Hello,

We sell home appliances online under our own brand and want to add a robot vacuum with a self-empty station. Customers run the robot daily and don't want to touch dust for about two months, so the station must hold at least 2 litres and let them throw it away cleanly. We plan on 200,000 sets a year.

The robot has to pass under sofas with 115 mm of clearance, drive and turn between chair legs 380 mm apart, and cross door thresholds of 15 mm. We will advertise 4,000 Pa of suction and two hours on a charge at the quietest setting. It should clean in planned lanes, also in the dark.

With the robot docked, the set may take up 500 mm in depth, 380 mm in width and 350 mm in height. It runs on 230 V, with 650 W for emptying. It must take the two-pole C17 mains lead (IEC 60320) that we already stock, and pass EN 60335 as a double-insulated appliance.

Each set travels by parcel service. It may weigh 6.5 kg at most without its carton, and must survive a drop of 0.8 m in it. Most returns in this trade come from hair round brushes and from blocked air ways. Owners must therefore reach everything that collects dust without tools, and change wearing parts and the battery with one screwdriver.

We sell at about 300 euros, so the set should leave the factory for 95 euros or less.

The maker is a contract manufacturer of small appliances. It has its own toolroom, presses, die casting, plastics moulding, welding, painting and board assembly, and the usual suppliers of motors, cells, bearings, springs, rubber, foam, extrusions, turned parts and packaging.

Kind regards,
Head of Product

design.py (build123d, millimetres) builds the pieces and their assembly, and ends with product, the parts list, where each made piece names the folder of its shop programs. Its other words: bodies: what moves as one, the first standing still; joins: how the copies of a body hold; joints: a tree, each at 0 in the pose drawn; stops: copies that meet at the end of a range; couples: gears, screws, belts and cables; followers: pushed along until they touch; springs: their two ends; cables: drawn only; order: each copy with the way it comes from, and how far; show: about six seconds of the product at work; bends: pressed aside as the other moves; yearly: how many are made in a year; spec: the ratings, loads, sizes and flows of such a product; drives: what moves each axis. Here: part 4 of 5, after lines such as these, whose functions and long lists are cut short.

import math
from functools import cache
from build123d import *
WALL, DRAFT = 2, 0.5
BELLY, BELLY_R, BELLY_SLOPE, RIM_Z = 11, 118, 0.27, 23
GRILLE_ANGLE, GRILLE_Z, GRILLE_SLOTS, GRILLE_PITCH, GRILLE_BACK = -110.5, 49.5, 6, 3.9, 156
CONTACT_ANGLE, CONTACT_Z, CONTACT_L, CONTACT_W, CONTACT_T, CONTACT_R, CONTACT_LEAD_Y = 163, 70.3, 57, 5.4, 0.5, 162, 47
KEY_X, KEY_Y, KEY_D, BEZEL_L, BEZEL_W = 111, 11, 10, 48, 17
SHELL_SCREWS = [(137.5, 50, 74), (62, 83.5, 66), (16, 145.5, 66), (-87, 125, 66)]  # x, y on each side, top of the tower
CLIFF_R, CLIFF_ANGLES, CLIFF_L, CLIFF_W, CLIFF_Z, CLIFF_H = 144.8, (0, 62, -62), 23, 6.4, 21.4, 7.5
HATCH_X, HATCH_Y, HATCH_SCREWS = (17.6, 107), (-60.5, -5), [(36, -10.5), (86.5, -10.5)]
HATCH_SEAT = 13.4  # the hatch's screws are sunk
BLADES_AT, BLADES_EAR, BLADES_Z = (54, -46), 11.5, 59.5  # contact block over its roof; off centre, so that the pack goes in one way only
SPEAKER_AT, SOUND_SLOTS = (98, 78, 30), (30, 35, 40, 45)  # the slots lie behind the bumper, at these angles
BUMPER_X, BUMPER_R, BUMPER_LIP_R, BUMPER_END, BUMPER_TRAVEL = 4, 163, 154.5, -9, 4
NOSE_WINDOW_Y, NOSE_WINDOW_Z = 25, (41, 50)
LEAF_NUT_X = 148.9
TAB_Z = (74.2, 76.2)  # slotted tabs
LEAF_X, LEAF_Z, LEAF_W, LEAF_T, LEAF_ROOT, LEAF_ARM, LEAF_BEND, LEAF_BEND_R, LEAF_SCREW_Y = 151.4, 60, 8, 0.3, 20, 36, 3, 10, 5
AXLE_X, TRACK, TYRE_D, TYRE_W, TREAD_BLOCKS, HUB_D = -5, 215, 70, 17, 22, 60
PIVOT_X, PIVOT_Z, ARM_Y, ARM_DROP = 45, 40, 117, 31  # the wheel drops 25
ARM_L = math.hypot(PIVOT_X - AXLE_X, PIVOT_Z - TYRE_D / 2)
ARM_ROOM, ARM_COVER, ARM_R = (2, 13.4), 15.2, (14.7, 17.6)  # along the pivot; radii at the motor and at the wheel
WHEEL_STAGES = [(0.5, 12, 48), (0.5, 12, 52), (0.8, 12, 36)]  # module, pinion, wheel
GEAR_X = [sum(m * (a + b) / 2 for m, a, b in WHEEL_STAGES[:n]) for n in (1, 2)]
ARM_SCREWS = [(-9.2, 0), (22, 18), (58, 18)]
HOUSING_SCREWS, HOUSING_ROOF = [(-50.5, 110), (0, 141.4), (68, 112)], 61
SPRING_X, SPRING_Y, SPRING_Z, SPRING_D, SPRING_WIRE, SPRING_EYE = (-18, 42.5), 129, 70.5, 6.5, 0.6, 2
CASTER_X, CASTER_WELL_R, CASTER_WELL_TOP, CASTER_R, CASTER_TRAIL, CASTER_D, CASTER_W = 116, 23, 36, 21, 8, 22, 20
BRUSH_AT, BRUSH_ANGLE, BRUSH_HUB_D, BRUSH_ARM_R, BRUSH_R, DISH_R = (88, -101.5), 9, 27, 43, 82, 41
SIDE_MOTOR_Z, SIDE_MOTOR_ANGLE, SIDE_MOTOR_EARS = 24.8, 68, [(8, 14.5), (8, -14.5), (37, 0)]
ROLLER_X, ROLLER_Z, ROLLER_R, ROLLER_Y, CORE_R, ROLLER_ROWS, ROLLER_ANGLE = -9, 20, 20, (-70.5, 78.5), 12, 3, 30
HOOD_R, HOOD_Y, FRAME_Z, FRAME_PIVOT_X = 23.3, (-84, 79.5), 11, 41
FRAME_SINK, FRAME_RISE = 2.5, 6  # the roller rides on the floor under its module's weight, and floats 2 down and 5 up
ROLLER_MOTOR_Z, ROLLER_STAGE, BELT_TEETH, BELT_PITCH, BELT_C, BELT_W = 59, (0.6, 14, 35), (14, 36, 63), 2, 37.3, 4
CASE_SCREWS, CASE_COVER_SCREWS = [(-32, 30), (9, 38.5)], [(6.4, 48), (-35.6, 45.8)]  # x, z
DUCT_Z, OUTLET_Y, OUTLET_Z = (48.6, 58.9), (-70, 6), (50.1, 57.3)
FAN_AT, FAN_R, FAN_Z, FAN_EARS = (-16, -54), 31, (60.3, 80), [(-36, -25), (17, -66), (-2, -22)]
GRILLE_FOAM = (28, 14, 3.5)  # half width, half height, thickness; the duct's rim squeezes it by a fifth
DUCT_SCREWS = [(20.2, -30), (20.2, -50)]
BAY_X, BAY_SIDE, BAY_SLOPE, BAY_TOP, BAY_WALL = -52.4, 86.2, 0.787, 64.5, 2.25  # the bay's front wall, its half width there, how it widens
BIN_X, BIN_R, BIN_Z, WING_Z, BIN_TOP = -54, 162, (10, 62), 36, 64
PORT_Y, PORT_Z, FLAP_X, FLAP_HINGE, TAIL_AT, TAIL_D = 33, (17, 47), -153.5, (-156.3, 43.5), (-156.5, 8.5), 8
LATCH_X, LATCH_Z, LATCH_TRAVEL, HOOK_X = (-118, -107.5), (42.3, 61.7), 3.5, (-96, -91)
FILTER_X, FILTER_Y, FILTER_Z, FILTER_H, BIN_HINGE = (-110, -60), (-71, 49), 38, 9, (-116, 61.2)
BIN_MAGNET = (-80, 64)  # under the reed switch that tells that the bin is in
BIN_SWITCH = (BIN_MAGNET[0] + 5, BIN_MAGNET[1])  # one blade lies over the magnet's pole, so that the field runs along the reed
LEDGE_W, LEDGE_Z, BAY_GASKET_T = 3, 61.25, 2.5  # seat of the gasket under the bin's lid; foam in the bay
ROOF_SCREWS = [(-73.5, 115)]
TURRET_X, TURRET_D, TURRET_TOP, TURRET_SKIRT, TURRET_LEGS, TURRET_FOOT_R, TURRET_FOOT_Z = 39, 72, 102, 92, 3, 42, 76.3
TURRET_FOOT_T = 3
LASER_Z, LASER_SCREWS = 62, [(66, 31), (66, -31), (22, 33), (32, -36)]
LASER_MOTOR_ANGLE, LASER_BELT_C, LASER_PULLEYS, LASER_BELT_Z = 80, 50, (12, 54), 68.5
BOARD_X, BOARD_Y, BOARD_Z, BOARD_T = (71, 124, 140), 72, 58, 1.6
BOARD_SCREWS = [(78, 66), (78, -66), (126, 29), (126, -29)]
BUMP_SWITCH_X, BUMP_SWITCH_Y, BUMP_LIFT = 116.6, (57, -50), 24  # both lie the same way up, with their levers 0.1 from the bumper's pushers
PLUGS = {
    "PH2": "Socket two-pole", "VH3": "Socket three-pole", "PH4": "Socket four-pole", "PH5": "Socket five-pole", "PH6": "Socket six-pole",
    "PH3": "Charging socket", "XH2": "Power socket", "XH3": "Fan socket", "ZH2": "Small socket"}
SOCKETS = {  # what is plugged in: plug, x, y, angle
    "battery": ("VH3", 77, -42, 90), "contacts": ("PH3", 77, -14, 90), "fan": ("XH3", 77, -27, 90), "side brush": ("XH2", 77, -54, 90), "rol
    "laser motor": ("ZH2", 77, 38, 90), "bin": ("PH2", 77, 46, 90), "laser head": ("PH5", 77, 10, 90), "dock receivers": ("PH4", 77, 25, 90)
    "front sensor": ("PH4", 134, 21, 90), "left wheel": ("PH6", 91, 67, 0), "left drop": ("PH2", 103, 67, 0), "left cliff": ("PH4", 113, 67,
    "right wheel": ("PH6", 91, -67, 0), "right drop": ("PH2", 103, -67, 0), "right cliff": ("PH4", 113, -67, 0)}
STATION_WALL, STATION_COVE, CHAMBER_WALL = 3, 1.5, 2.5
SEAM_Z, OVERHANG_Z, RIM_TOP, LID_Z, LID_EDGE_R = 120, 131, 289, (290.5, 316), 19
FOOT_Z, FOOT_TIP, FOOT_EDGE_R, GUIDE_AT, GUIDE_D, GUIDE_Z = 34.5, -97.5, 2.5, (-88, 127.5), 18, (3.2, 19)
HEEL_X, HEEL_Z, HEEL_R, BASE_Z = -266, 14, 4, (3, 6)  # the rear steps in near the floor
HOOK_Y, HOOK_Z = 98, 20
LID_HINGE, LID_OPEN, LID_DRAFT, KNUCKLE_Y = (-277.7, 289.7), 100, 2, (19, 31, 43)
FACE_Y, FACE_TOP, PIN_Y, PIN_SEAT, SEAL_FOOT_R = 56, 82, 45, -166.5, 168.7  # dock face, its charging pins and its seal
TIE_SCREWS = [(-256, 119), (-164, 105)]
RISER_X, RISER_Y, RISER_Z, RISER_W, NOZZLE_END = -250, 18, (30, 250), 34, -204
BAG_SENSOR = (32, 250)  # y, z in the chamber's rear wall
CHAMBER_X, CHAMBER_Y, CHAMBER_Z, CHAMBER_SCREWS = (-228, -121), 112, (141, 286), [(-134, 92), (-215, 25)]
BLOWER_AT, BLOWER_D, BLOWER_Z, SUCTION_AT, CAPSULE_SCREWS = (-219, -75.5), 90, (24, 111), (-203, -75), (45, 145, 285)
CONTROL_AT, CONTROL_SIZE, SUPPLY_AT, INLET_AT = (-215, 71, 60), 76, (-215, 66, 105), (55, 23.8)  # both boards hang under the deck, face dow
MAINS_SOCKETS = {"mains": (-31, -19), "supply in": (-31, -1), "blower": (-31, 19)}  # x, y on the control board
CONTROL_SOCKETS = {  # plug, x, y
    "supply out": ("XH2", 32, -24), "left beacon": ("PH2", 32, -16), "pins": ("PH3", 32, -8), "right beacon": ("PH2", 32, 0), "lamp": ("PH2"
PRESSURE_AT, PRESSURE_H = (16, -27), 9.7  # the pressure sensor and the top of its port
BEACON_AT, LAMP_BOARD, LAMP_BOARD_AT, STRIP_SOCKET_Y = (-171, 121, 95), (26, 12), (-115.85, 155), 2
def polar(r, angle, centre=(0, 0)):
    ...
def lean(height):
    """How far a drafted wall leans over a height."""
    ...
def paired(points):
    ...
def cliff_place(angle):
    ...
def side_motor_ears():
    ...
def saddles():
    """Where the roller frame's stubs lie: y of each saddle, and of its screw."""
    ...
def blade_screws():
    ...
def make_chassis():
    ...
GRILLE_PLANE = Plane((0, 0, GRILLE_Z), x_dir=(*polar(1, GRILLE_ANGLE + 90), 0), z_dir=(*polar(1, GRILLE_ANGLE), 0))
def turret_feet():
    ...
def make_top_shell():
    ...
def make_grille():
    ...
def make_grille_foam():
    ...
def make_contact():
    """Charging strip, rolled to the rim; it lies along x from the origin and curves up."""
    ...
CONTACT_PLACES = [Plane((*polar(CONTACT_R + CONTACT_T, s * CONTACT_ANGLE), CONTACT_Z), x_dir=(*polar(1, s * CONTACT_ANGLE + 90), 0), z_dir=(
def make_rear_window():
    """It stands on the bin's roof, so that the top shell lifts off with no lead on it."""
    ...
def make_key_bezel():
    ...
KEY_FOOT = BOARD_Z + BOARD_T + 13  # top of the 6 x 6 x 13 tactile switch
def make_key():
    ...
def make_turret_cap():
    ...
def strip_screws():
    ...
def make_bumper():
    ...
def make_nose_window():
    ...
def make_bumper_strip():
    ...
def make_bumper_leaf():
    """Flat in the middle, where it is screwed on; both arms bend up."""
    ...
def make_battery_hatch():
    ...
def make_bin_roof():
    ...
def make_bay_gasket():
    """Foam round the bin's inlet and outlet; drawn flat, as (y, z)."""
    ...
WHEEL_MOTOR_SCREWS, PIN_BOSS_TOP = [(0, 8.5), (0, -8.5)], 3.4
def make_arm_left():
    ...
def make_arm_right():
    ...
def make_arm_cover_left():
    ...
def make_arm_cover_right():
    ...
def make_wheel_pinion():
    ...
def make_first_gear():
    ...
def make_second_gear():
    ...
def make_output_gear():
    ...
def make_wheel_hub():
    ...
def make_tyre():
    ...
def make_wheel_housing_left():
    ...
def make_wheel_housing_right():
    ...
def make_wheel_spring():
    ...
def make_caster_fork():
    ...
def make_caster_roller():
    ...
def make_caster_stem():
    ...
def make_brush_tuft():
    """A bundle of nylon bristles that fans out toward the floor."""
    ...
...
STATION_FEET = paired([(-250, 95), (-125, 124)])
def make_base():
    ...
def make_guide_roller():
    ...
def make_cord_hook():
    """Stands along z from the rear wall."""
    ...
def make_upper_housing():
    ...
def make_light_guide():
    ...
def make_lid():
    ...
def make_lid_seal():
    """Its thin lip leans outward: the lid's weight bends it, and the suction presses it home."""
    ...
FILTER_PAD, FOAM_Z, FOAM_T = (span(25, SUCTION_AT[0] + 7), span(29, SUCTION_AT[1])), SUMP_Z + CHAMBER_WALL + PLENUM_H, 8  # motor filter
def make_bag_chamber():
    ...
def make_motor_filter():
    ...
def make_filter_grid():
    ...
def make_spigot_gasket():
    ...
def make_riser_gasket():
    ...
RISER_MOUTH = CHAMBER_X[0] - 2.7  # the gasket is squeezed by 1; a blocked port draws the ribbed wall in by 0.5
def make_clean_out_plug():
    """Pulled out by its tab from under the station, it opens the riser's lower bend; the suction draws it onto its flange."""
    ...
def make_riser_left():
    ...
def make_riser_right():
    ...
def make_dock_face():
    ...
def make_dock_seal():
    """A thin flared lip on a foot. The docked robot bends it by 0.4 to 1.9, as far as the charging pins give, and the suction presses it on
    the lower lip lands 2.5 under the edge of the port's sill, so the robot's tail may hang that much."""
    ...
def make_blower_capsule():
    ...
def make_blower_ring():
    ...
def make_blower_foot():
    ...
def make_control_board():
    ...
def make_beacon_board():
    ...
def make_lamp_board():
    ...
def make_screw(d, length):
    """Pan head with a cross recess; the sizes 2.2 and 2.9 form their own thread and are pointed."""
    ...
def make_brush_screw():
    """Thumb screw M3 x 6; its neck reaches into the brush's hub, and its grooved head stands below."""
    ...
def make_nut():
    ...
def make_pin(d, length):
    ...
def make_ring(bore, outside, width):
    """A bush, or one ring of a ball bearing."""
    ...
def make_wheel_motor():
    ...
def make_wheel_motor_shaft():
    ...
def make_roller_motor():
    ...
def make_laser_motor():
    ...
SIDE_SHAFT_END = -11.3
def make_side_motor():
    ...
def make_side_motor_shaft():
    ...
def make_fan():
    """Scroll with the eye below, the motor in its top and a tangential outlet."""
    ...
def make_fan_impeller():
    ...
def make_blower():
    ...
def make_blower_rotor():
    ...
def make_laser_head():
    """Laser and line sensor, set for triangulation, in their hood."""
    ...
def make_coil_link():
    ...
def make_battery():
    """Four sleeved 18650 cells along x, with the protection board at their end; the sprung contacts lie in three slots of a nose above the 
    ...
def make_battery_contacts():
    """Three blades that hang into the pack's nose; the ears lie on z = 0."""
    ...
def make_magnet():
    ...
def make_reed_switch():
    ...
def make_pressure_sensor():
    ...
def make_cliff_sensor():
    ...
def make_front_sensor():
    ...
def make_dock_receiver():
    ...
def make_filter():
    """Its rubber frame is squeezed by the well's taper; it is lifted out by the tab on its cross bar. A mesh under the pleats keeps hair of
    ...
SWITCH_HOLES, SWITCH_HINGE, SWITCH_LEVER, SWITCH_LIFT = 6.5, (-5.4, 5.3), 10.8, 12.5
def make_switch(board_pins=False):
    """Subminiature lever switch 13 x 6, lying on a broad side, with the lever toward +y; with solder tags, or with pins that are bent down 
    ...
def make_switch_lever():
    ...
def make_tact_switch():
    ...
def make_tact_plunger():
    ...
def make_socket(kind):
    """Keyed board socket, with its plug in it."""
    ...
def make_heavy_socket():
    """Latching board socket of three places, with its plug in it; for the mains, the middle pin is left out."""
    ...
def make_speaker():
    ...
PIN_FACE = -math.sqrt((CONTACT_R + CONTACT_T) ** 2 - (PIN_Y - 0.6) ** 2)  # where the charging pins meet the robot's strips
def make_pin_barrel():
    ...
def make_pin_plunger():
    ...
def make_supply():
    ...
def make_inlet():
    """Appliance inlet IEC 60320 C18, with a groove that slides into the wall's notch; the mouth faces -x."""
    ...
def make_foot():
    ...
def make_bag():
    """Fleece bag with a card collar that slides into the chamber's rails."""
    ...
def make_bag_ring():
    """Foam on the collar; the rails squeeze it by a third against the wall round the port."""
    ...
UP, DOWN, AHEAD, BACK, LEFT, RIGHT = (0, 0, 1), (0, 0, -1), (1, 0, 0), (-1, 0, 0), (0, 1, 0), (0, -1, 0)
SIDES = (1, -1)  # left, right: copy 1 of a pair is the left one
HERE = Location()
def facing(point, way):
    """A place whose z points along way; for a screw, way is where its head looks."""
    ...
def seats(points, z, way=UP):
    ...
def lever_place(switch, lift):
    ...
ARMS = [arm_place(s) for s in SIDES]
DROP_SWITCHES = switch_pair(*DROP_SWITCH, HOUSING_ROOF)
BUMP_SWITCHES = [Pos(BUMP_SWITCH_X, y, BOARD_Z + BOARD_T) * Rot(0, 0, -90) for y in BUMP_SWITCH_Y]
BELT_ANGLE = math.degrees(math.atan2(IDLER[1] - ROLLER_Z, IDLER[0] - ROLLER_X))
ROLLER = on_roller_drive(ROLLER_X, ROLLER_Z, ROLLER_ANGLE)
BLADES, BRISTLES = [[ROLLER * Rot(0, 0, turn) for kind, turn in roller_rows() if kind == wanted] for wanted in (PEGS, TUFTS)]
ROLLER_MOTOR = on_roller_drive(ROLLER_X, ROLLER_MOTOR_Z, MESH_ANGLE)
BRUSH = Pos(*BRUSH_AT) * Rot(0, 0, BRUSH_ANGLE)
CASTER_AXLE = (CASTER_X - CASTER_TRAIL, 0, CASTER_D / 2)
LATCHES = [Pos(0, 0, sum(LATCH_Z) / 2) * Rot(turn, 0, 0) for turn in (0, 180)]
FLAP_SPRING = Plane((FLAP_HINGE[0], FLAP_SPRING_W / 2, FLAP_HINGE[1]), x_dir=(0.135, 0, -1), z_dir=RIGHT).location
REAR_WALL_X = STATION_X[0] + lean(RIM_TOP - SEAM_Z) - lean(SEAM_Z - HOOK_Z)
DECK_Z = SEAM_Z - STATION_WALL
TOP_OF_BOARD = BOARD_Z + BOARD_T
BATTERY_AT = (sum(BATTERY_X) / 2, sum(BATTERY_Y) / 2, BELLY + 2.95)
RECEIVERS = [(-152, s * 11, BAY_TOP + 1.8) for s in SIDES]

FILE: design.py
def leaning(x, z):
    """A flat piece drawn as (y, z), stood against a drafted wall that passes through x at height z."""
    return Pos(x, 0, z) * Rot(0, DRAFT, 0) * Pos(0, 0, -z) * Plane.YZ.location


CONTROL = Pos(*CONTROL_AT) * Rot(180, 0, 0)


def on_control_board(point):
    return CONTROL * Pos(*point, BOARD_T) * Rot(0, 0, 90)


BAG_SENSOR_PLACE = Plane((CHAMBER_X[0] + lean(CHAMBER_Z[1] - BAG_SENSOR[1]), *BAG_SENSOR), x_dir=LEFT, z_dir=(-1, 0, -lean(1))).location
BEACON_BOARDS = [Pos(*p) * Rot(0, 180, 0) for p in paired([BEACON_AT])]
LAMP_PLACE = Pos(LAMP_BOARD_AT[0], 0, LAMP_BOARD_AT[1]) * Rot(0, 0, 90)
STRIP_SOCKETS = {**{f"{side} beacon board": at * Pos(0, -STRIP_SOCKET_Y, BOARD_T) for side, at in zip(("left", "right"), BEACON_BOARDS)}, "lamp board": LAMP_PLACE * Pos(0, STRIP_SOCKET_Y, BOARD_T)}
ALL_SOCKETS = {  # plug and place, on the main board and on the station's boards
    **{name: (kind, Pos(x, y, TOP_OF_BOARD) * Rot(0, 0, angle)) for name, (kind, x, y, angle) in SOCKETS.items()},
    **{name: (kind, on_control_board(point)) for name, (kind, *point) in CONTROL_SOCKETS.items()},
    **{name: ("PH2", at) for name, at in STRIP_SOCKETS.items()}}


def sockets(wanted):
    return [at * (make_heavy_socket() if kind == "VH3" else make_socket(kind)) for kind, at in ALL_SOCKETS.values() if kind == wanted]


if __name__ == "__main__":
    screw, long_screw, small_screw = make_screw(2.9, 9.5), make_screw(2.9, 13), make_screw(2.2, 6.5)
    assembly = Compound(children=[
        HERE * make_base(),  # Station base-1
        *[Pos(x, y, BASE_Z[0]) * make_foot() for x, y in STATION_FEET],  # Foot
        HERE * make_clean_out_plug(),  # Clean-out plug-1
        HERE * make_lower_housing(),  # Lower housing-1
        HERE * make_window_left(),  # Corner window left-1
        HERE * make_window_right(),  # Corner window right-1
        *[Pos(x, y) * make_guide_roller() for x, y in paired([GUIDE_AT])],  # Guide roller
        *[Plane((REAR_WALL_X, s * HOOK_Y, HOOK_Z), x_dir=LEFT, z_dir=BACK).location * make_cord_hook() for s in SIDES],  # Cord hook
        *[facing((REAR_WALL_X + STATION_WALL + 0.02, s * HOOK_Y, HOOK_Z), AHEAD) * make_screw(2.2, 8) for s in SIDES],  # Hook screw
        HERE * make_dock_face(),  # Dock face-1
        HERE * make_dock_seal(),  # Dock seal-1
        *[facing((PIN_SEAT, s * PIN_Y, CONTACT_Z), AHEAD) * make_pin_barrel() for s in SIDES],  # Charging pin barrel
        *[facing((PIN_FACE, s * PIN_Y, CONTACT_Z), AHEAD) * make_pin_plunger() for s in SIDES],  # Charging pin
        HERE * make_riser_left(),  # Riser left-1
        HERE * make_riser_right(),  # Riser right-1
        Pos(RISER_MOUTH, 0, RISER_Z[1]) * Plane.YZ.location * make_riser_gasket(),  # Riser gasket-1
        Pos(*BLOWER_AT) * make_blower(),  # Blower-1
        Pos(*BLOWER_AT) * make_blower_rotor(),  # Blower rotor-1
        Pos(*BLOWER_AT) * make_blower_ring(),  # Blower ring-1
        Pos(*BLOWER_AT) * make_blower_foot(),  # Blower foot-1
        Pos(*BLOWER_AT) * make_blower_capsule(),  # Blower capsule-1
        *[at * screw for at in seats(capsule_screws(), DECK_Z - 10.5, DOWN)],  # Capsule screw
        Pos(*SUPPLY_AT) * Rot(0, 180, 0) * make_supply(),  # Power supply-1
        *[at * screw for at in seats(supply_screws(), SUPPLY_AT[2] - 1.6, DOWN)],  # Supply screw
        CONTROL * make_control_board(),  # Control board-1
        *[at * screw for at in seats(control_screws(), CONTROL_AT[2] - BOARD_T, DOWN)],  # Control board screw
        on_control_board(PRESSURE_AT) * make_pressure_sensor(),  # Pressure sensor-1
        *[on_control_board(p) * make_heavy_socket() for p in MAINS_SOCKETS.values()],  # Mains socket
        Pos(REAR_WALL_X, *INLET_AT) * make_inlet(),  # Mains inlet-1
        *[at * make_beacon_board() for at in BEACON_BOARDS],  # Beacon board
        *[at * small_screw for at in seats(paired(lamp_screws(*BEACON_AT[:2])), BEACON_AT[2] - BOARD_T, DOWN)],  # Beacon screw
        HERE * make_upper_housing(),  # Upper housing-1
        *[at * long_screw for at in seats(paired(TIE_SCREWS), DECK_Z - 1.8, DOWN)],  # Tie screw
        HERE * make_light_guide(),  # Light guide-1
        LAMP_PLACE * make_lamp_board(),  # Lamp board-1
        *[at * small_screw for at in seats(lamp_screws(LAMP_BOARD_AT[0], 0, False), LAMP_BOARD_AT[1] + BOARD_T)],  # Lamp screw
        Pos(*SUCTION_AT, SEAM_Z) * make_spigot_gasket(),  # Spigot gasket-1
        HERE * make_bag_chamber(),  # Bag chamber-1
        *[at * screw for at in seats(paired(CHAMBER_SCREWS), CHAMBER_Z[0] + CHAMBER_WALL)],  # Chamber screw
        BAG_SENSOR_PLACE * make_cliff_sensor(),  # Bag sensor-1
        Pos(0, 0, FOAM_Z) * make_motor_filter(),  # Motor filter-1
        Pos(0, 0, FOAM_Z + FOAM_T) * make_filter_grid(),  # Filter grid-1
        HERE * make_bag(),  # Dust bag-1
        HERE * make_bag_ring(),  # Dust bag ring-1
        HERE * make_lid(),  # Station lid-1
        HERE * make_lid_seal(),  # Lid seal-1
        *[facing((LID_HINGE[0], s * KNUCKLE_Y[0], LID_HINGE[1]), (0, s, 0)) * make_pin(3, 24) for s in SIDES],  # Lid pin

        HERE * make_chassis(),  # Chassis-1
        HERE * make_top_shell(),  # Top shell-1
        *[facing((x, y, z - WALL), DOWN) * make_screw(2.9, 8) for x, y, z in paired(SHELL_SCREWS)],  # Shell screw
        HERE * make_grille(),  # Grille-1
        GRILLE_PLANE.offset(GRILLE_BACK - GRILLE_FOAM[2]).location * make_grille_foam(),  # Grille foam-1
        HERE * make_rear_window(),  # Rear window-1
        *[at * make_contact() for at in CONTACT_PLACES],  # Charging contact
        HERE * make_key_bezel(),  # Key bezel-1
        *[Pos(KEY_X, s * KEY_Y) * make_key() for s in SIDES],  # Key
        Pos(TURRET_X, 0) * make_turret_cap(),  # Turret cap-1
        *[at * make_screw(2.2, 8) for at in seats(turret_feet(), TURRET_FOOT_Z - TURRET_FOOT_T, DOWN)],  # Turret screw
        HERE * make_bumper(),  # Bumper-1
        HERE * make_nose_window(),  # Nose window-1
        HERE * make_bumper_strip(),  # Bumper strip-1
        *[at * small_screw for at in seats(strip_screws(), 25.6, DOWN)],  # Strip screw
        Pos(LEAF_X, 0, LEAF_Z) * Plane.YZ.location * make_bumper_leaf(),  # Bumper leaf-1
        *[facing((LEAF_X + LEAF_T, s * LEAF_SCREW_Y, LEAF_Z), AHEAD) * make_screw(2, 5) for s in SIDES],  # Leaf screw
        *[facing((LEAF_NUT_X, s * LEAF_SCREW_Y, LEAF_Z), BACK) * make_nut() for s in SIDES],  # Leaf nut
        Pos(148.35, 0, sum(NOSE_WINDOW_Z) / 2) * make_front_sensor(),  # Front sensor-1
        *[cliff_place(a) * Pos(0, 0, CLIFF_Z) * make_cliff_sensor() for a in CLIFF_ANGLES],  # Cliff sensor
        Pos(*BATTERY_AT) * make_battery(),  # Battery-1
        Pos(*BLADES_AT, BLADES_Z) * make_battery_contacts(),  # Battery contacts-1
        *[at * small_screw for at in seats(blade_screws(), BLADES_Z + 1.8)],  # Contact screw
        HERE * make_battery_hatch(),  # Battery hatch-1
        *[at * screw for at in seats(HATCH_SCREWS, HATCH_SEAT, DOWN)],  # Hatch screw
        HERE * make_bin_roof(),  # Bin roof-1
        *[Pos(x, y, BAY_TOP + (1.8 if y > 0 else 3.6)) * long_screw for x, y in paired(ROOF_SCREWS)],  # Roof screw
        Pos(*BIN_SWITCH, BAY_TOP + 1.8) * make_reed_switch(),  # Bin switch-1
        *[Pos(*p) * make_dock_receiver() for p in RECEIVERS],  # Dock receiver
        leaning(BAY_X - BAY_GASKET_T, BELLY) * make_bay_gasket(),  # Bay gasket-1
        Pos(*SPEAKER_AT) * make_speaker(),  # Speaker-1
        Pos(0, 0, BOARD_Z) * make_main_board(),  # Main board-1
        *[at * screw for at in seats(BOARD_SCREWS, TOP_OF_BOARD)],  # Board screw
        *sockets("PH2"),  # Socket two-pole
        *sockets("VH3"),  # Socket three-pole
        *sockets("PH4"),  # Socket four-pole
        *sockets("PH5"),  # Socket five-pole
        *sockets("PH6"),  # Socket six-pole
        *sockets("PH3"),  # Charging socket
        *sockets("XH2"),  # Power socket
        *sockets("XH3"),  # Fan socket
        *sockets("ZH2"),  # Small socket
        *[Pos(KEY_X, s * KEY_Y, TOP_OF_BOARD) * make_tact_switch() for s in SIDES],  # Key switch
        *[Pos(KEY_X, s * KEY_Y, TOP_OF_BOARD) * make_tact_plunger() for s in SIDES],  # Key switch plunger
        *[at * make_switch(board_pins=True) for at in BUMP_SWITCHES],  # Bumper switch
        *[lever_place(at, BUMP_LIFT) * make_switch_lever() for at in BUMP_SWITCHES],  # Bumper switch lever

        ARMS[0] * make_arm_left(),  # Wheel arm left-1
        ARMS[1] * make_arm_right(),  # Wheel arm right-1
        ARMS[0] * make_arm_cover_left(),  # Arm cover left-1
        ARMS[1] * make_arm_cover_right(),  # Arm cover right-1
        *[arm * Pos(x, s * y, ARM_COVER) * small_screw for s, arm in zip(SIDES, ARMS) for x, y in ARM_SCREWS],  # Arm screw
        *[arm * make_wheel_motor() for arm in ARMS],  # Wheel motor
        *[arm * make_wheel_motor_shaft() for arm in ARMS],  # Wheel motor shaft
        *[arm * Pos(x, y, ARM_ROOM[0]) * make_screw(2, 5) for arm in ARMS for x, y in WHEEL_MOTOR_SCREWS],  # Wheel motor screw
        *[arm * make_wheel_pinion() for arm in ARMS],  # Wheel pinion
        *[arm * Pos(x, 0, 0.9) * make_pin(2, 14) for arm in ARMS for x in GEAR_X],  # Gear pin
        *[arm * Pos(GEAR_X[0], 0) * make_first_gear() for arm in ARMS],  # First gear
        *[arm * Pos(GEAR_X[1], 0) * make_second_gear() for arm in ARMS],  # Second gear
        *[arm * Pos(ARM_L, 0) * make_output_gear() for arm in ARMS],  # Output gear
        *[arm * Pos(ARM_L, 0, -6) * make_ring(8, 12, 8) for arm in ARMS],  # Wheel bush
        *[arm * Pos(ARM_L, 0) * make_wheel_hub() for arm in ARMS],  # Wheel hub
        *[arm * Pos(ARM_L, 0) * make_tyre() for arm in ARMS],  # Tyre
        *[arm * Pos(ARM_L, 0, -16.5) * Rot(180, 0, 0) * screw for arm in ARMS],  # Hub screw
        HERE * make_wheel_housing_left(),  # Wheel housing left-1
        HERE * make_wheel_housing_right(),  # Wheel housing right-1

        *[at * screw for at in seats(paired(HOUSING_SCREWS), PIVOT_Z + 2)],  # Housing screw
        *[facing((SPRING_X[0], s * SPRING_Y, SPRING_Z), AHEAD) * make_wheel_spring() for s in SIDES],  # Wheel spring
        *[at * make_switch() for at in DROP_SWITCHES],  # Drop switch
        *[lever_place(at, SWITCH_LIFT) * make_switch_lever() for at in DROP_SWITCHES],  # Drop switch lever

        Pos(CASTER_X, 0) * make_caster_fork(),  # Caster fork-1
        facing(CASTER_AXLE, LEFT) * make_caster_roller(),  # Caster roller-1
        facing(CASTER_AXLE, LEFT) * Pos(0, 0, -13) * make_pin(3, 26),  # Caster axle-1
        Pos(CASTER_X, 0, CASTER_WELL_TOP + 10.1) * make_caster_stem(),  # Caster stem-1
        Pos(*BRUSH_AT, SIDE_MOTOR_Z) * Rot(0, 0, SIDE_MOTOR_ANGLE) * make_side_motor(),  # Side gearmotor-1
        BRUSH * Pos(0, 0, SIDE_MOTOR_Z) * make_side_motor_shaft(),  # Side gearmotor shaft-1
        *[at * small_screw for at in seats(side_motor_ears(), SIDE_MOTOR_Z + 1.8)],  # Side motor screw
        BRUSH * make_brush_hub(),  # Brush hub-1
        BRUSH * make_side_brush(),  # Side brush-1
        *[BRUSH * Rot(0, 0, 120 * k) * make_brush_tuft() for k in range(3)],  # Brush tuft
        facing((*BRUSH_AT, 11.6), DOWN) * make_brush_screw(),  # Brush screw-1

        HERE * make_roller_frame(),  # Roller frame-1
        *[Pos(FRAME_PIVOT_X, y, ROLLER_Z + 2.7) * make_pivot_cap() for y in saddles()],  # Pivot cap
        *[facing((FRAME_PIVOT_X + 7.5, y, ROLLER_Z + 4.7), UP) * screw for y in saddles()],  # Pivot screw
        HERE * make_drive_case(),  # Drive case-1
        *[facing((x, CASE_Y[1], z), LEFT) * small_screw for x, z in CASE_SCREWS],  # Case screw
        HERE * make_drive_cover(),  # Drive cover-1
        *[facing((x, CASE_Y[3], z), LEFT) * small_screw for x, z in CASE_COVER_SCREWS],  # Drive cover screw
        ROLLER_MOTOR * Pos(0, 0, CASE_Y[0]) * make_roller_motor(),  # Roller motor-1
        ROLLER_MOTOR * Pos(0, 0, CASE_Y[0] - 36) * make_pin(2.3, 42.3),  # Roller motor shaft-1
        *[facing((x, CASE_Y[1], z), LEFT) * make_screw(2.5, 5) for x, z in ROLLER_MOTOR_SCREWS],  # Roller motor screw
        ROLLER_MOTOR * make_roller_pinion(),  # Roller pinion-1
        on_roller_drive(*IDLER, MESH_ANGLE) * make_idler_gear(),  # Idler gear-1
        on_roller_drive(*IDLER) * Pos(0, 0, 80.4) * make_pin(3, 12),  # Idler pin-1
        on_roller_drive(ROLLER_X, ROLLER_Z, BELT_ANGLE) * make_roller_belt(),  # Roller belt-1
        ROLLER * make_roller_pulley(),  # Roller pulley-1
        ROLLER * Pos(0, 0, 80.5) * make_ring(10.7, 16, 5),  # Roller bearing outer ring-1
        ROLLER * Pos(0, 0, 80.5) * make_ring(8, 10.6, 5),  # Roller bearing inner ring-1
        ROLLER * make_roller_core(),  # Roller core-1
        ROLLER * make_roller_plug(),  # Roller plug-1
        on_roller_drive(ROLLER_X, ROLLER_Z) * make_roller_cap(),  # Roller cap-1
        *[at * make_roller_blade() for at in BLADES],  # Roller blade
        *[at * make_bristle_row() for at in BRISTLES],  # Bristle row
        HERE * make_guard(),  # Roller guard-1
        HERE * make_guard_lip(),  # Guard lip-1
        HERE * make_bellows(),  # Bellows-1

        HERE * make_suction_duct(),  # Suction duct-1
        HERE * make_duct_lid(),  # Duct lid-1
        *[at * screw for at in seats(DUCT_SCREWS, DUCT_Z[0] + 2)],  # Duct screw
        Pos(*FAN_AT, DUCT_Z[1]) * make_fan_gasket(),  # Fan gasket-1
        HERE * make_fan(),  # Suction fan-1
        Pos(*FAN_AT) * make_fan_impeller(),  # Fan impeller-1
        *[at * small_screw for at in seats(FAN_EARS, DUCT_Z[1] + 8.8)],  # Fan screw
        HERE * make_exhaust_duct(),  # Exhaust duct-1
        HERE * make_exhaust_lid(),  # Exhaust lid-1

        HERE * make_laser_base(),  # Laser base-1
        *[at * screw for at in seats(LASER_SCREWS, LASER_Z + 2)],  # Laser screw
        Pos(TURRET_X, 0, LASER_BEARING_Z) * make_ring(25, 28.8, 7),  # Laser bearing inner ring-1
        Pos(TURRET_X, 0, LASER_BEARING_Z) * make_ring(28.9, 37, 7),  # Laser bearing outer ring-1
        Pos(TURRET_X, 0) * make_laser_rotor(),  # Laser rotor-1
        Pos(TURRET_X, 0) * make_laser_head(),  # Laser head-1
        *[facing((TURRET_X + x, y, LASER_BEARING_Z + 7), DOWN) * small_screw for x, y in HEAD_SCREWS],  # Head screw
        Pos(TURRET_X, 0, LASER_Z + 2) * make_coil_link(),  # Coil link-1
        Pos(*LASER_MOTOR, LASER_Z) * Rot(0, 0, LASER_MOTOR_ANGLE) * make_laser_motor(),  # Laser motor-1
        Pos(*LASER_MOTOR, LASER_Z - 11.5) * make_pin(2, 20),  # Laser motor shaft-1
        *[at * make_screw(2, 5) for at in seats(LASER_MOTOR_SCREWS, LASER_Z + 2)],  # Laser motor screw
        Pos(*LASER_MOTOR) * make_laser_pulley(),  # Laser pulley-1
        Pos(TURRET_X, 0, LASER_BELT_Z) * Rot(0, 0, LASER_MOTOR_ANGLE) * make_laser_belt(),  # Laser belt-1

        HERE * make_bin_body(),  # Bin body-1
        HERE * make_bin_top(),  # Bin top-1
        Pos(*BIN_MAGNET, BIN_TOP - 3) * make_magnet(),  # Bin magnet-1
        HERE * make_bin_lid(),  # Bin lid-1
        *[facing((BIN_HINGE[0], y + s * (LEDGE_W + 1.6), BIN_HINGE[1]), (0, -s, 0)) * make_pin(1.5, 6) for s, y in zip(SIDES, FILTER_Y[::-1])],  # Bin lid pin
        Pos(0, 0, FILTER_Z + 1.6) * make_filter(),  # Filter-1
        Pos(0, 0, LEDGE_Z) * make_filter_gasket(),  # Filter gasket-1
        HERE * make_bin_port(),  # Bin port-1
        HERE * make_emptying_flap(),  # Emptying flap-1
        facing((FLAP_HINGE[0], -32.5, FLAP_HINGE[1]), LEFT) * make_pin(2, 65),  # Flap pin-1
        FLAP_SPRING * make_flap_spring(),  # Flap spring-1
        facing((TAIL_AT[0], 0, TAIL_AT[1]), LEFT) * make_tail_roller(),  # Tail roller-1
        facing((TAIL_AT[0], -5, TAIL_AT[1]), LEFT) * make_pin(2, 10),  # Tail pin-1
        leaning(BIN_X - 2.6, BIN_Z[0] + 1.6) * make_inlet_flap(),  # Inlet flap-1
        *[at * make_bin_latch() for at in LATCHES],  # Bin latch
        *[facing((LATCH_SPRING[0], s * LATCH_SEAT, LATCH_SPRING[1]), (0, s, 0)) * make_latch_spring() for s in SIDES],  # Latch spring
    ])


# ======================================================================== Product
BLACK, GLOSS, SMOKE, WHITE = "#303032 plastic", "#0b0b0c plastic", "#3e3e41 plastic", "#e8e4d8 plastic"
MADE = {  # material and finish: pieces
    ("ABS V0", BLACK): ["Station base", "Lower housing", "Upper housing", "Station lid", "Dock face", "Cord hook", "Riser left", "Riser right"],
    ("ABS", BLACK): ["Chassis", "Top shell", "Grille", "Bumper", "Bumper strip", "Battery hatch", "Bin roof", "Wheel housing left", "Wheel housing right", "Wheel hub", "Roller frame", "Drive case",
                     "Roller core", "Roller guard", "Suction duct", "Duct lid", "Exhaust duct", "Exhaust lid", "Laser base"],
    ("PC-ABS", BLACK): ["Turret cap", "Laser rotor"],
    ("PC", GLOSS): ["Corner window left", "Corner window right", "Rear window", "Nose window"],
    ("PC", BLACK): ["Key bezel"],
    ("PC", "#8a8a8e plastic"): ["Key"],
    ("PC", SMOKE): ["Bin body", "Bin top", "Bin lid", "Bin port", "Emptying flap"],
    ("acrylic", "white plastic"): ["Light guide"],
    ("PP", "#46464a plastic"): ["Bag chamber", "Filter grid"],
    ("PP V0", "#46464a plastic"): ["Blower capsule"],
    ("PA6-GF30", BLACK): ["Wheel arm left", "Wheel arm right", "Arm cover left", "Arm cover right", "Caster fork"],
    ("PA6-GF30", WHITE): ["Second gear"],
    ("PA6", WHITE): ["Wheel pinion", "Roller pinion", "Roller pulley", "Roller plug"],
    ("PA6", "#5c5c5f plastic"): ["Brush hub"],
    ("acetal (POM)", WHITE): ["First gear", "Output gear", "Idler gear", "Pivot cap"],
    ("acetal (POM)", BLACK): ["Guide roller", "Caster roller", "Tail roller", "Roller cap", "Drive cover"],
    ("acetal (POM)", GLOSS): ["Bin latch"],
    ("TPE", "#222223 rubber"): ["Tyre", "Roller blade", "Guard lip", "Bellows", "Dock seal"],
    ("TPE", "#5c5c5f rubber"): ["Side brush"],
    ("silicone", "#77777a rubber"): ["Lid seal", "Inlet flap", "Clean-out plug"],
    ("rubber EPDM", "black rubber"): ["Blower ring", "Blower foot"],
    ("foam", "#2a2a2a foam"): ["Bay gasket", "Filter gasket", "Fan gasket", "Riser gasket", "Spigot gasket", "Motor filter"],
    ("foam", "#6a4022 foam"): ["Grille foam"],
    ("brass C260", "nickel"): ["Charging contact"],
    ("brass C360", "brass"): ["Laser pulley"],
    ("stainless spring steel 301", "stainless steel"): ["Bumper leaf", "Flap spring"],
    ("spring steel", "steel"): ["Wheel spring", "Latch spring"],
    ("cold-heading steel C10C", "zinc steel"): ["Caster stem"],
    ("FR4", "green circuit board"): ["Main board", "Control board", "Beacon board", "Lamp board"],
}
STANDARD = {
    "TAPPING 2.9x8": ["Shell screw"],
    "TAPPING 2.9x9.5": ["Capsule screw", "Supply screw", "Control board screw", "Chamber screw", "Hatch screw", "Board screw", "Hub screw", "Housing screw", "Pivot screw", "Duct screw", "Laser screw"],
    "TAPPING 2.9x13": ["Tie screw", "Roof screw"],
    "TAPPING 2.2x8": ["Hook screw", "Turret screw"],
    "TAPPING 2.2x6.5": ["Beacon screw", "Lamp screw", "Contact screw", "Strip screw", "Arm screw", "Side motor screw", "Case screw", "Drive cover screw", "Fan screw", "Head screw"],
    "ISO7045 M2x5": ["Leaf screw", "Wheel motor screw", "Laser motor screw"],
    "ISO7045 M2.5x5": ["Roller motor screw"], "ISO4032 M2": ["Leaf nut"], "FOOT 10x3": ["Foot"], "MAGNET 6x3": ["Bin magnet"],
    "ISO2338 2x14": ["Gear pin"], "ISO2338 3x12": ["Idler pin"],
    "BEARING 688": ["Roller bearing outer ring", "Roller bearing inner ring"], "BEARING 6805": ["Laser bearing outer ring", "Laser bearing inner ring"],
}
UNITS = {  # as sold: its pieces, each with material, finish and grams
    "vacuum blower, universal motor 230 V 650 W, 30000 rpm, ball bearings, thermal cut-out": [("Blower", "steel", "zinc steel", 760), ("Blower rotor", "steel", "steel", 270)],
    "switching power module 2 x 3 inch, 230 V to 20 V, 1.2 A, 24 W, class II, fused, short-circuit proof": [("Power supply", "circuit board", "green circuit board", 68)],
    "appliance inlet IEC 60320 C18, 10 A 250 V, class II": [("Mains inlet", "PA6", "black plastic", 11)],
    "sprung charging pin 4 mm in a knurled barrel, 3 A, 3 mm stroke, 1 N": [("Charging pin barrel", "brass", "gold", 2), ("Charging pin", "brass", "gold", 1.5)],
    "fleece dust bag 2.5 l with card collar and foam ring": [("Dust bag", "fabric", "white fabric", 28), ("Dust bag ring", "foam", "#2a2a2a foam", 0.2)],
    "infrared proximity sensor module 3.3 V": [("Front sensor", "PC", GLOSS, 1.5)],
    "infrared cliff sensor module 3.3 V": [("Cliff sensor", "PC", "#77777c plastic", 1.5)],
    "infrared reflex sensor module 5 V": [("Bag sensor", "PC", "#77777c plastic", 1.5)],
    "absolute pressure sensor with hose port, 15 to 115 kPa, 5 V": [("Pressure sensor", "PBT", "black plastic", 0.4)],
    "reed switch in a moulded case 14 x 4, 0.5 A": [("Bin switch", "PBT", "black plastic", 0.4)],
    "infrared receiver module 38 kHz, 3.3 V": [("Dock receiver", "PC", GLOSS, 0.6)],
    "lithium-ion battery pack 4S 18650, 14.4 V 2600 mAh, with protection board, thermistor and three sprung contacts in a nose": [("Battery", "lithium cells", "#2f6fc0 plastic", 195)],
    "battery contact block, three keyed blade terminals, 4 mm pitch, 7 A": [("Battery contacts", "brass", "black plastic", 3)],
    "voice speaker with film cone, 28 mm, 8 ohm, 1 W": [("Speaker", "zinc steel", "zinc steel", 5.5)],
    "keyed socket and plug, 2 mm pitch, 2 poles, 2 A": [("Socket two-pole", "PA6", WHITE, 0.3)],
    "keyed socket and plug, 2 mm pitch, 3 poles, 2 A": [("Charging socket", "PA6", WHITE, 0.4)],
    "keyed socket and plug, 2 mm pitch, 4 poles, 2 A": [("Socket four-pole", "PA6", WHITE, 0.5)],
    "keyed socket and plug, 2 mm pitch, 5 poles, 2 A": [("Socket five-pole", "PA6", WHITE, 0.6)],
    "keyed socket and plug, 2 mm pitch, 6 poles, 2 A": [("Socket six-pole", "PA6", WHITE, 0.7)],
    "keyed socket and plug, 1.5 mm pitch, 2 poles, 1 A": [("Small socket", "PA6", WHITE, 0.15)],
    "keyed socket and plug, 2.5 mm pitch, 2 poles, 3 A": [("Power socket", "PA6", WHITE, 0.5)],
    "keyed socket and plug, 2.5 mm pitch, 3 poles, 3 A": [("Fan socket", "PA6", WHITE, 0.7)],
    "latching socket and plug, 3.96 mm pitch, 3 poles, 10 A": [("Socket three-pole", "PA6", WHITE, 1.6)],
    "latching socket and plug, 7.92 mm pitch, 2 poles, 250 V 10 A": [("Mains socket", "PA6", WHITE, 1.4)],
    "tact key switch 6 x 6, 13 high, 50 mA, 1.6 N": [("Key switch", "PA6", "black plastic", 0.3), ("Key switch plunger", "POM", "grey plastic", 0.15)],
    "detector switch with hinge lever, 13 x 6, 1 A, right-angle board pins": [("Bumper switch", "PBT", "black plastic", 0.5), ("Bumper switch lever", "stainless steel 301", "stainless steel", 0.1)],
    "detector switch with hinge lever, 13 x 6, 1 A, solder tags": [("Drop switch", "PBT", "black plastic", 0.5), ("Drop switch lever", "stainless steel 301", "stainless steel", 0.1)],
    "brushed DC motor 370 with knurled shaft, 12 V, 4300 rpm at 5 mN m, 20 mN m and 1.2 A stalled, with Hall encoder": [("Wheel motor", "steel", "zinc steel", 52), ("Wheel motor shaft", "steel", "steel", 3)],
    "brushed DC motor 385 with short knurled shaft, 12 V, 8500 rpm at 8 mN m, 50 mN m and 4 A stalled": [("Roller motor", "steel", "zinc steel", 74), ("Roller motor shaft", "steel", "steel", 1.4)],
    "brushed DC motor 300 with short shaft, 5 V, 1700 rpm at 0.6 mN m, 3 mN m and 0.3 A stalled": [("Laser motor", "steel", "zinc steel", 21), ("Laser motor shaft", "steel", "steel", 0.5)],
    "side brush gear motor 12 V 1.5 W, 40:1, 150 rpm, 0.03 N m": [("Side gearmotor", "POM", "#46464a plastic", 42), ("Side gearmotor shaft", "steel", "steel", 3)],
    "thumb screw M3 x 6, steel, with moulded head 12 x 3 on a neck of 6": [("Brush screw", "PA6", "black plastic", 0.8)],
    "brushless fan motor with impeller and scroll, 14.4 V 35 W, 22000 rpm, 4000 Pa, with driver and PWM input": [("Suction fan", "PC-ABS", "#46464a plastic", 85), ("Fan impeller", "PC", WHITE, 25)],
    "laser ranging head, class 1, 5 V, powered by its coil": [("Laser head", "PC", GLOSS, 38)],
    "coil and optical link module for the laser head, 5 V, with index sensor": [("Coil link", "circuit board", "copper", 5)],
    **{f"hinge pin with knurled end, {d} x {length}": [(name, "steel", "zinc steel", grams)] for name, d, length, grams in (
        ("Lid pin", 3, 24, 1.3), ("Caster axle", 3, 26, 1.4), ("Bin lid pin", 1.5, 6, 0.1), ("Flap pin", 2, 65, 1.6), ("Tail pin", 2, 10, 0.25))},
    "sintered bronze bush 8 x 12 x 8": [("Wheel bush", "sintered bronze", "bronze", 3.3)],
    "timing belt round-tooth 2 mm, 4 wide, endless, 126 long, 63 teeth": [("Roller belt", "rubber", "black rubber", 0.7)],
    "round drive belt 1.5 mm, soft rubber, endless, 200 long": [("Laser belt", "rubber EPDM", "black rubber", 0.4)],
    "nylon bristle tuft 0.15 x 44": [("Brush tuft", "nylon bristles", "#48484b plastic", 0.3)],
    "row of 40 nylon bristle tufts 2.2 x 11, with their staples": [("Bristle row", "nylon bristles", "#6a6a6e plastic", 1.5)],
    "washable pleated filter 120 x 50 x 9 in a rubber frame, with mesh and pull tab": [("Filter", "polyester felt", "white felt", 16)],
}


def tapped(d, pitch, points, start, end):
    return [{"male": False, "d": d, "pitch": pitch, "from": [x, y, start], "to": [x, y, end]} for x, y in points]


pieces = {name: {"folder": name.lower().replace(" ", "_").replace("-", "_"), "material": material, "finish": finish} for (material, finish), names in MADE.items() for name in names}
pieces |= {name: {"bought": size} for size, names in STANDARD.items() for name in names}
pieces |= {name: {"bought": unit, "material": material, "finish": finish, "grams": grams} for unit, parts in UNITS.items() for name, material, finish, grams in parts}
pieces["Wheel motor"]["threads"] = tapped(2, 0.4, WHEEL_MOTOR_SCREWS, 0, -3.5)
pieces["Roller motor"]["threads"] = tapped(2.5, 0.45, [(0, 8), (0, -8)], 0, -3.5)
pieces["Laser motor"]["threads"] = tapped(2, 0.4, [(0, 8.5), (0, -8.5)], 0, -3.5)
pieces["Side gearmotor shaft"]["threads"] = tapped(3, 0.5, [(0, 0)], SIDE_SHAFT_END, -4.8)
pieces["Brush screw"]["threads"] = [{"male": True, "d": 3, "pitch": 0.5, "from": [0, 0, 0], "to": [0, 0, -6]}]
for name in ("Bumper leaf", "Flap spring", "Roller belt", "Laser belt", "Brush tuft", "Bristle row"):
    pieces[name]["flexible"] = True
for name in ("Strip screw", "Shell screw", "Hatch screw"):
    pieces[name]["finish"] = "blackened steel"


def all_of(name, count=1, first=1):
    return [f"{name}-{k}" for k in range(first, first + count)]


def ones(*names):
    return [f"{name}-1" for name in names]


def hinge(name, on, at, axis, **more):
    return {"name": name, "type": "hinge", "on": on, "moves": name, "at": list(at), "axis": list(axis), **more}


def slide(name, on, at, axis, **more):
    return {"name": name, "type": "slide", "on": on, "moves": name, "at": list(at), "axis": list(axis), **more}


def put(copies, way=None, travel=30, **more):
    return {"put": [copies] if isinstance(copies, str) else copies, **({"from": list(way), "travel": travel} if way else {}), **more}


def group(name, *steps):
    return {"group": name, "steps": list(steps)}


def spot(place, x=0, y=0, z=0):
    return list((place * Pos(x, y, z)).position)


def socket_copy(name):
    kind = ALL_SOCKETS[name][0]
    alike = [other for other in ALL_SOCKETS if ALL_SOCKETS[other][0] == kind]
    return f"{PLUGS[kind]}-{alike.index(name) + 1}"


SOCKET_COPIES = [*map(socket_copy, SOCKETS)]
CONTROL_PLUGS = [*map(socket_copy, CONTROL_SOCKETS), *all_of("Mains socket", len(MAINS_SOCKETS))]
LEFT_BEACON_PLUG, RIGHT_BEACON_PLUG, LAMP_PLUG = map(socket_copy, STRIP_SOCKETS)
UNDOCKED = {"travel.slide": 300}

bodies = {
    "station": [],
    "robot": [*ones("Chassis", "Top shell", "Grille", "Grille foam", "Rear window", "Key bezel", "Turret cap", "Bumper leaf", "Front sensor", "Battery", "Battery contacts", "Battery hatch", "Bin roof", "Bin switch", "Bay gasket", "Speaker",
                    "Main board", "Wheel housing left", "Wheel housing right", "Side gearmotor", "Suction duct", "Duct lid", "Fan gasket", "Suction fan", "Exhaust duct", "Exhaust lid", "Laser base",
                    "Laser bearing inner ring", "Coil link", "Laser motor", "Laser belt", "Bellows"), *SOCKET_COPIES,
              *[c for name, count in (("Shell screw", 8), ("Charging contact", 2), ("Turret screw", 3), ("Leaf screw", 2), ("Leaf nut", 2), ("Cliff sensor", 3), ("Hatch screw", 2), ("Contact screw", 2), ("Roof screw", 2),
                                      ("Dock receiver", 2), ("Board screw", 4), ("Key switch", 2), ("Bumper switch", 2), ("Housing screw", 6), ("Wheel spring", 2), ("Drop switch", 2),
                                      ("Side motor screw", 3), ("Pivot cap", 2), ("Pivot screw", 2), ("Duct screw", 2), ("Fan screw", 3), ("Laser screw", 4), ("Laser motor screw", 2))
                for c in all_of(name, count)]],
    "bumper": [*ones("Bumper", "Nose window", "Bumper strip"), *all_of("Strip screw", 6)],
    "caster": ones("Caster fork", "Caster axle", "Caster stem"),
    "caster roller": ones("Caster roller"),
    "side brush": [*ones("Side gearmotor shaft", "Brush hub", "Side brush", "Brush screw"), *all_of("Brush tuft", 3)],
    "roller frame": [*ones("Roller frame", "Drive case", "Drive cover", "Roller motor", "Idler pin", "Roller belt", "Roller bearing outer ring", "Roller cap", "Roller guard", "Guard lip"),
                     *all_of("Case screw", 2), *all_of("Drive cover screw", 2), *all_of("Roller motor screw", 2)],
    "roller": [*ones("Roller pulley", "Roller bearing inner ring", "Roller core", "Roller plug"), *all_of("Roller blade", 3), *all_of("Bristle row", 3)],
    "roller idler": ones("Idler gear"),
    "roller motor": ones("Roller motor shaft", "Roller pinion"),
    "fan": ones("Fan impeller"),
    "laser": [*ones("Laser rotor", "Laser head", "Laser bearing outer ring"), *all_of("Head screw", 2)],
    "laser motor": ones("Laser motor shaft", "Laser pulley"),
    "bin": [*ones("Bin body", "Bin top", "Bin magnet", "Filter", "Filter gasket", "Bin port", "Flap pin", "Flap spring", "Tail pin", "Inlet flap"), *all_of("Bin lid pin", 2), *all_of("Latch spring", 2)],
    "bin lid": ones("Bin lid"),
    "emptying flap": ones("Emptying flap"),
    "tail roller": ones("Tail roller"),
    "station lid": ones("Station lid", "Lid seal"),
    "blower": ones("Blower rotor"),
}
joints = [
    {"name": "travel", "type": "turn-slide", "on": "station", "moves": "robot", "at": [AXLE_X, 0, TYRE_D / 2], "axis": list(AHEAD), "about": list(UP), "range": {"slide": [0, 300], "turn": [-180, 180]},
     "after": UNDOCKED, "loose": True},
    # a knock from one side also rocks the bumper in its two slots, and presses that side's switch first
    slide("bumper", "robot", (*SHELL_SCREWS[0][:2], TAB_Z[0]), BACK, range=[0, BUMPER_TRAVEL]),
    hinge("caster", "robot", (CASTER_X, 0, CASTER_WELL_TOP + 5), UP),
    hinge("caster roller", "caster", CASTER_AXLE, LEFT),
    hinge("side brush", "robot", (*BRUSH_AT, SIDE_MOTOR_Z), UP),
    hinge("roller frame", "robot", (FRAME_PIVOT_X, 0, ROLLER_Z), LEFT, range=[-FRAME_SINK, FRAME_RISE], lifted=True, holds_by="load"),
    hinge("roller", "roller frame", (ROLLER_X, 83, ROLLER_Z), LEFT),  # it sweeps backward, over the lip and into the throat
    hinge("roller idler", "roller frame", (IDLER[0], 86, IDLER[1]), LEFT),
    hinge("roller motor", "roller frame", (ROLLER_X, 70, ROLLER_MOTOR_Z), LEFT),
    hinge("fan", "robot", (*FAN_AT, FAN_Z[1] - 3), UP),
    hinge("laser", "robot", (TURRET_X, 0, LASER_BELT_Z), UP),
    hinge("laser motor", "robot", (*LASER_MOTOR, LASER_Z), UP),
    slide("bin", "robot", (-100, 0, WING_Z), BACK, range=[0, 120], comes_out=True, after={**UNDOCKED, "left latch": LATCH_TRAVEL, "right latch": LATCH_TRAVEL}),
    hinge("bin lid", "bin", (BIN_HINGE[0], 0, BIN_HINGE[1]), RIGHT, range=[0, 100], after={**UNDOCKED, "left latch": LATCH_TRAVEL, "right latch": LATCH_TRAVEL, "bin": 120}),
    hinge("emptying flap", "bin", (FLAP_HINGE[0], 0, FLAP_HINGE[1]), LEFT, range=[0, 75], holds_by="load"),
    hinge("tail roller", "bin", (TAIL_AT[0], 0, TAIL_AT[1]), LEFT),
    hinge("station lid", "station", (LID_HINGE[0], 0, LID_HINGE[1]), RIGHT, range=[0, LID_OPEN], holds_by="hand"),
    hinge("blower", "station", (*BLOWER_AT, 60), UP),
]
joins = [  # the welds are ultrasonic; gaskets, feet and contacts come with their adhesive, and bearings are bonded into their moulded seats
    ["Corner window left-1", "Lower housing-1", "glue"], ["Corner window right-1", "Lower housing-1", "glue"], ["Dock face-1", "Lower housing-1", "weld"], ["Dock seal-1", "Dock face-1", "glue"],
    ["Riser left-1", "Riser right-1", "weld"], ["Riser gasket-1", "Riser left-1", "glue"], ["Spigot gasket-1", "Lower housing-1", "glue"], ["Light guide-1", "Upper housing-1", "glue"],
    ["Motor filter-1", "Bag chamber-1", "rests"], ["Filter grid-1", "Motor filter-1", "rests"], ["Riser left-1", "Dock face-1", "glue"], ["Dust bag-1", "Bag chamber-1", "rests"], ["Lid seal-1", "Station lid-1", "press"], ["Blower ring-1", "Blower-1", "press"], ["Blower foot-1", "Blower-1", "press"],
    *[[c, "Station base-1", "glue"] for c in all_of("Foot", 4)], *[[c, "Upper housing-1", "press"] for c in all_of("Lid pin", 2)], *[[c, "Dock face-1", "press"] for c in all_of("Charging pin barrel", 2)],
    ["Grille-1", "Top shell-1", "weld"], ["Grille foam-1", "Grille-1", "glue"], ["Rear window-1", "Bin roof-1", "glue"], ["Key bezel-1", "Top shell-1", "glue"], ["Nose window-1", "Bumper-1", "glue"],
    *[[c, "Rear window-1", "glue"] for c in all_of("Charging contact", 2)], *[[c, "Chassis-1", "snap"] for c in all_of("Cliff sensor", 3)], *[[c, "Bin roof-1", "glue"] for c in all_of("Dock receiver", 2)],
    ["Bag sensor-1", "Bag chamber-1", "press"], ["Clean-out plug-1", "Riser left-1", "snap"], ["Bin switch-1", "Bin roof-1", "glue"], ["Bin magnet-1", "Bin top-1", "glue"],
    ["Front sensor-1", "Chassis-1", "glue"], ["Bay gasket-1", "Chassis-1", "glue"], ["Speaker-1", "Chassis-1", "glue"],
    *[[c, "Main board-1", "solder"] for c in SOCKET_COPIES + all_of("Key switch", 2) + all_of("Bumper switch", 2)],
    *[[c, "Control board-1", "solder"] for c in CONTROL_PLUGS + ones("Pressure sensor")], [LEFT_BEACON_PLUG, "Beacon board-1", "solder"], [RIGHT_BEACON_PLUG, "Beacon board-2", "solder"], [LAMP_PLUG, "Lamp board-1", "solder"],
    ["Caster axle-1", "Caster fork-1", "press"], ["Caster stem-1", "Caster fork-1", "press"], *[["Side brush-1", c, "overmould"] for c in ones("Brush hub") + all_of("Brush tuft", 3)],
    ["Roller pinion-1", "Roller motor shaft-1", "press"], ["Idler pin-1", "Drive case-1", "press"], ["Roller bearing outer ring-1", "Drive case-1", "glue"],
    ["Roller bearing inner ring-1", "Roller pulley-1", "glue"], ["Roller plug-1", "Roller core-1", "glue"], *[[c, "Roller core-1", "overmould"] for c in all_of("Roller blade", 3)],
    *[[c, "Roller core-1", "press"] for c in all_of("Bristle row", 3)],
    ["Roller guard-1", "Roller frame-1", "snap"], ["Guard lip-1", "Roller guard-1", "glue"],
    ["Bellows-1", "Chassis-1", "glue"],
    ["Duct lid-1", "Suction duct-1", "weld"], ["Fan gasket-1", "Duct lid-1", "glue"], ["Exhaust lid-1", "Exhaust duct-1", "weld"], ["Exhaust duct-1", "Suction fan-1", "glue"],
    ["Laser bearing inner ring-1", "Laser base-1", "glue"], ["Laser bearing outer ring-1", "Laser rotor-1", "glue"], ["Coil link-1", "Laser base-1", "glue"], ["Laser pulley-1", "Laser motor shaft-1", "glue"],
    ["Bin top-1", "Bin body-1", "weld"], ["Bin port-1", "Bin body-1", "weld"], ["Filter-1", "Bin top-1", "press"], ["Filter gasket-1", "Bin top-1", "glue"], ["Flap pin-1", "Bin port-1", "press"], ["Tail pin-1", "Bin port-1", "press"],
    ["Inlet flap-1", "Bin body-1", "snap"], *[[c, "Bin top-1", "press"] for c in all_of("Bin lid pin", 2)],
]
stops = [
    {"joint": "bumper", "at": 0, "between": ["Bumper-1", "Top shell-1"]}, {"joint": "bumper", "at": BUMPER_TRAVEL, "between": ["Bumper-1", "Top shell-1"]},
    {"joint": "roller frame", "at": -FRAME_SINK, "between": ["Roller frame-1", "Chassis-1"]}, {"joint": "roller frame", "at": FRAME_RISE, "between": ["Roller frame-1", "Suction duct-1"]},
    {"joint": "bin lid", "at": 0, "between": ["Bin lid-1", "Filter-1"]}, {"joint": "bin lid", "at": 100, "between": ["Bin lid-1", "Bin top-1"]},
    {"joint": "emptying flap", "at": 0, "between": ["Emptying flap-1", "Bin port-1"]},
    {"joint": "station lid", "at": 0, "between": ["Station lid-1", "Upper housing-1"]}, {"joint": "station lid", "at": LID_OPEN, "between": ["Station lid-1", "Upper housing-1"]},
]
couples = [  # the pins and teeth of all gears get a PTFE-filled PAO grease that spares ABS; the belts run dry
    {"follows": "roller idler", "drive": "roller", "between": ["Idler gear-1", "Roller pulley-1"], "belt": "Roller belt-1"},
    {"follows": "roller motor", "drive": "roller idler", "ratio": -ROLLER_STAGE[2] / ROLLER_STAGE[1], "between": ["Roller pinion-1", "Idler gear-1"]},
    {"follows": "laser motor", "drive": "laser", "between": ["Laser pulley-1", "Laser rotor-1"], "belt": "Laser belt-1"},
]
drives = [
    {"joint": "roller", "by": ones("Roller motor", "Roller motor shaft"), "rated": 0.045, "peak": 0.135, "speed": 7800},  # the peak is what its driver's 2 A give
    {"joint": "side brush", "by": ones("Side gearmotor", "Side gearmotor shaft"), "rated": 0.03, "peak": 0.12, "speed": 900},
    {"joint": "laser", "by": ones("Laser motor", "Laser motor shaft"), "rated": 0.0025, "peak": 0.012, "speed": 1980},
    {"joint": "fan", "by": ones("Suction fan", "Fan impeller"), "rated": 0.012, "peak": 0.02, "speed": 132000},
    {"joint": "blower", "by": ones("Blower", "Blower rotor"), "rated": 0.15, "peak": 0.4, "speed": 180000},
]
followers, arm_groups = [], []
springs = [{"copy": "Flap spring-1", "from": ["bin", spot(FLAP_SPRING, *FLAP_SPRING_TIP)], "to": ["emptying flap", spot(FLAP_SPRING, FLAP_LEGS[1], -FLAP_COIL_R, FLAP_SPRING_W)]}]

for n, (s, side) in enumerate(zip(SIDES, ("left", "right")), 1):
    arm, out, inward = ARMS[n - 1], (0, s, 0), (0, -s, 0)
    own = lambda *names: [f"{name}-{n}" for name in names]
    case, cover, housing = ones(f"Wheel arm {side}", f"Arm cover {side}", f"Wheel housing {side}")
    pins, motor_screws, cover_screws = all_of("Gear pin", 2, 2 * n - 1), all_of("Wheel motor screw", 2, 2 * n - 1), all_of("Arm screw", 3, 3 * n - 2)
    bodies |= {f"{side} arm": [case, cover, *own("Wheel motor", "Wheel bush"), *pins, *motor_screws, *cover_screws],
               f"{side} wheel": own("Output gear", "Wheel hub", "Tyre", "Hub screw"), f"{side} second gear": own("Second gear"), f"{side} first gear": own("First gear"),
               f"{side} motor": own("Wheel motor shaft", "Wheel pinion"), f"{side} drop switch": own("Drop switch lever"), f"{side} bumper switch": own("Bumper switch lever"),
               f"{side} key": own("Key", "Key switch plunger"), f"{side} latch": own("Bin latch"), f"{side} guide": own("Guide roller"), f"{side} pin": own("Charging pin")}
    joints += [hinge(f"{side} arm", "robot", spot(arm), RIGHT, range=[0, ARM_DROP], lifted=True),
               hinge(f"{side} wheel", f"{side} arm", spot(arm, ARM_L), LEFT),
               hinge(f"{side} second gear", f"{side} arm", spot(arm, GEAR_X[1], 0, 8), LEFT),
               hinge(f"{side} first gear", f"{side} arm", spot(arm, GEAR_X[0], 0, 8), LEFT),
               hinge(f"{side} motor", f"{side} arm", spot(arm), LEFT),
               hinge(f"{side} drop switch", "robot", spot(DROP_SWITCHES[n - 1], *SWITCH_HINGE, 2.9), (0, 0, -s), range=[-10.5, 0]),
               hinge(f"{side} bumper switch", "robot", spot(BUMP_SWITCHES[n - 1], *SWITCH_HINGE, 2.9), UP, range=[2 - BUMP_LIFT, 0]),
               slide(f"{side} key", "robot", (KEY_X, s * KEY_Y, KEY_FOOT), DOWN, range=[0, 0.25], holds_by=own("Key switch", "Key switch plunger")),
               slide(f"{side} latch", "bin", (LATCH_SPRING[0], s * LATCH_BACK, LATCH_SPRING[1]), inward, range=[0, LATCH_TRAVEL]),
               hinge(f"{side} guide", "station", (GUIDE_AT[0], s * GUIDE_AT[1], 10), UP),
               slide(f"{side} pin", "station", (-170, s * PIN_Y, CONTACT_Z), AHEAD, range=[-1.5, 1.5])]
    joins += [[*own("Wheel pinion", "Wheel motor shaft"), "press"], [*own("Wheel bush"), case, "press"], *[[pin, case, "press"] for pin in pins], [*own("Tyre", "Wheel hub"), "overmould"],
              [*own("Drop switch"), housing, "snap"], [*own("Key", "Key switch plunger"), "rests"]]
    stops += [{"joint": f"{side} arm", "at": end, "between": [case, housing]} for end in (0, ARM_DROP)]
    stops += [{"joint": f"{side} latch", "at": end, "between": [*own("Bin latch"), "Bin body-1"]} for end in (0, LATCH_TRAVEL)]
    train = [(f"{side} {name}", copy) for name, copy in zip(("motor", "first gear", "second gear", "wheel"), own("Wheel pinion", "First gear", "Second gear", "Output gear"))]
    couples += [{"follows": fast[0], "drive": slow[0], "ratio": -wheel / pinion, "between": [fast[1], slow[1]]} for fast, slow, (_, pinion, wheel) in zip(train, train[1:], WHEEL_STAGES)][::-1]
    drives.append({"joint": f"{side} wheel", "by": own("Wheel motor", "Wheel motor shaft"), "rated": 0.2, "peak": 0.8, "speed": 495})
    followers += [{"joint": f"{side} drop switch", "between": [*own("Drop switch lever"), case], "toward": 1},
                  {"joint": f"{side} bumper switch", "between": [*own("Bumper switch lever"), "Bumper-1"], "toward": 1},
                  {"joint": f"{side} pin", "between": [*own("Charging pin", "Charging contact")], "toward": 1}]
    springs += [{"copy": f"Wheel spring-{n}", "from": ["robot", [SPRING_X[0], s * SPRING_Y, SPRING_Z]], "to": [f"{side} arm", [SPRING_X[1], s * SPRING_Y, SPRING_Z]]},
                {"copy": f"Latch spring-{n}", "from": ["bin", [LATCH_SPRING[0], s * LATCH_SEAT, LATCH_SPRING[1]]], "to": [f"{side} latch", [LATCH_SPRING[0], s * LATCH_BACK, LATCH_SPRING[1]]]}]
    arm_groups += [group(f"{side} wheel", put(own("Wheel hub")), put(own("Tyre"), inward)),
                   group(f"{side} arm", put(case), put(own("Wheel bush"), out), put(own("Wheel motor", "Wheel motor shaft"), inward, 40), put(motor_screws, out), put(own("Wheel pinion"), out), put(pins, out),
                         put(own("First gear"), out), put(own("Second gear"), out), put(own("Output gear"), out, 40), put(cover, out), put(cover_screws, out), put(f"@{side} wheel", inward, 45),
                         put(own("Hub screw"), inward))]

GRILLE_IN, HATCH_TILT = (*polar(-1, GRILLE_ANGLE), 0), 20
order = [
    *arm_groups,
    group("roller", put("Roller core-1"), *[put(f"{name}-{n}", at.x_axis.direction) for name, places in (("Roller blade", BLADES), ("Bristle row", BRISTLES)) for n, at in enumerate(places, 1)],
          put("Roller plug-1", RIGHT), put("Roller cap-1", RIGHT)),
    group("roller drive", put("Drive case-1"), put(ones("Roller motor", "Roller motor shaft"), RIGHT), put(all_of("Roller motor screw", 2), LEFT),
          put(ones("Roller bearing outer ring", "Roller bearing inner ring"), LEFT), put("Roller pinion-1", LEFT), put("Idler pin-1", LEFT), put("Idler gear-1", LEFT), put("Roller pulley-1", LEFT),
          put("Roller belt-1", in_place="threaded"), put("Drive cover-1", LEFT), put(all_of("Drive cover screw", 2), LEFT)),
    group("guard", put("Roller guard-1"), put("Guard lip-1", UP)),
    group("roller module", put("Roller frame-1"), put("@roller", DOWN, 50), put("@roller drive", LEFT), put(all_of("Case screw", 2), LEFT), put("Bellows-1", BACK)),
    group("laser rotor", put("Laser rotor-1"), put("Laser head-1", UP), put(all_of("Head screw", 2), DOWN)),
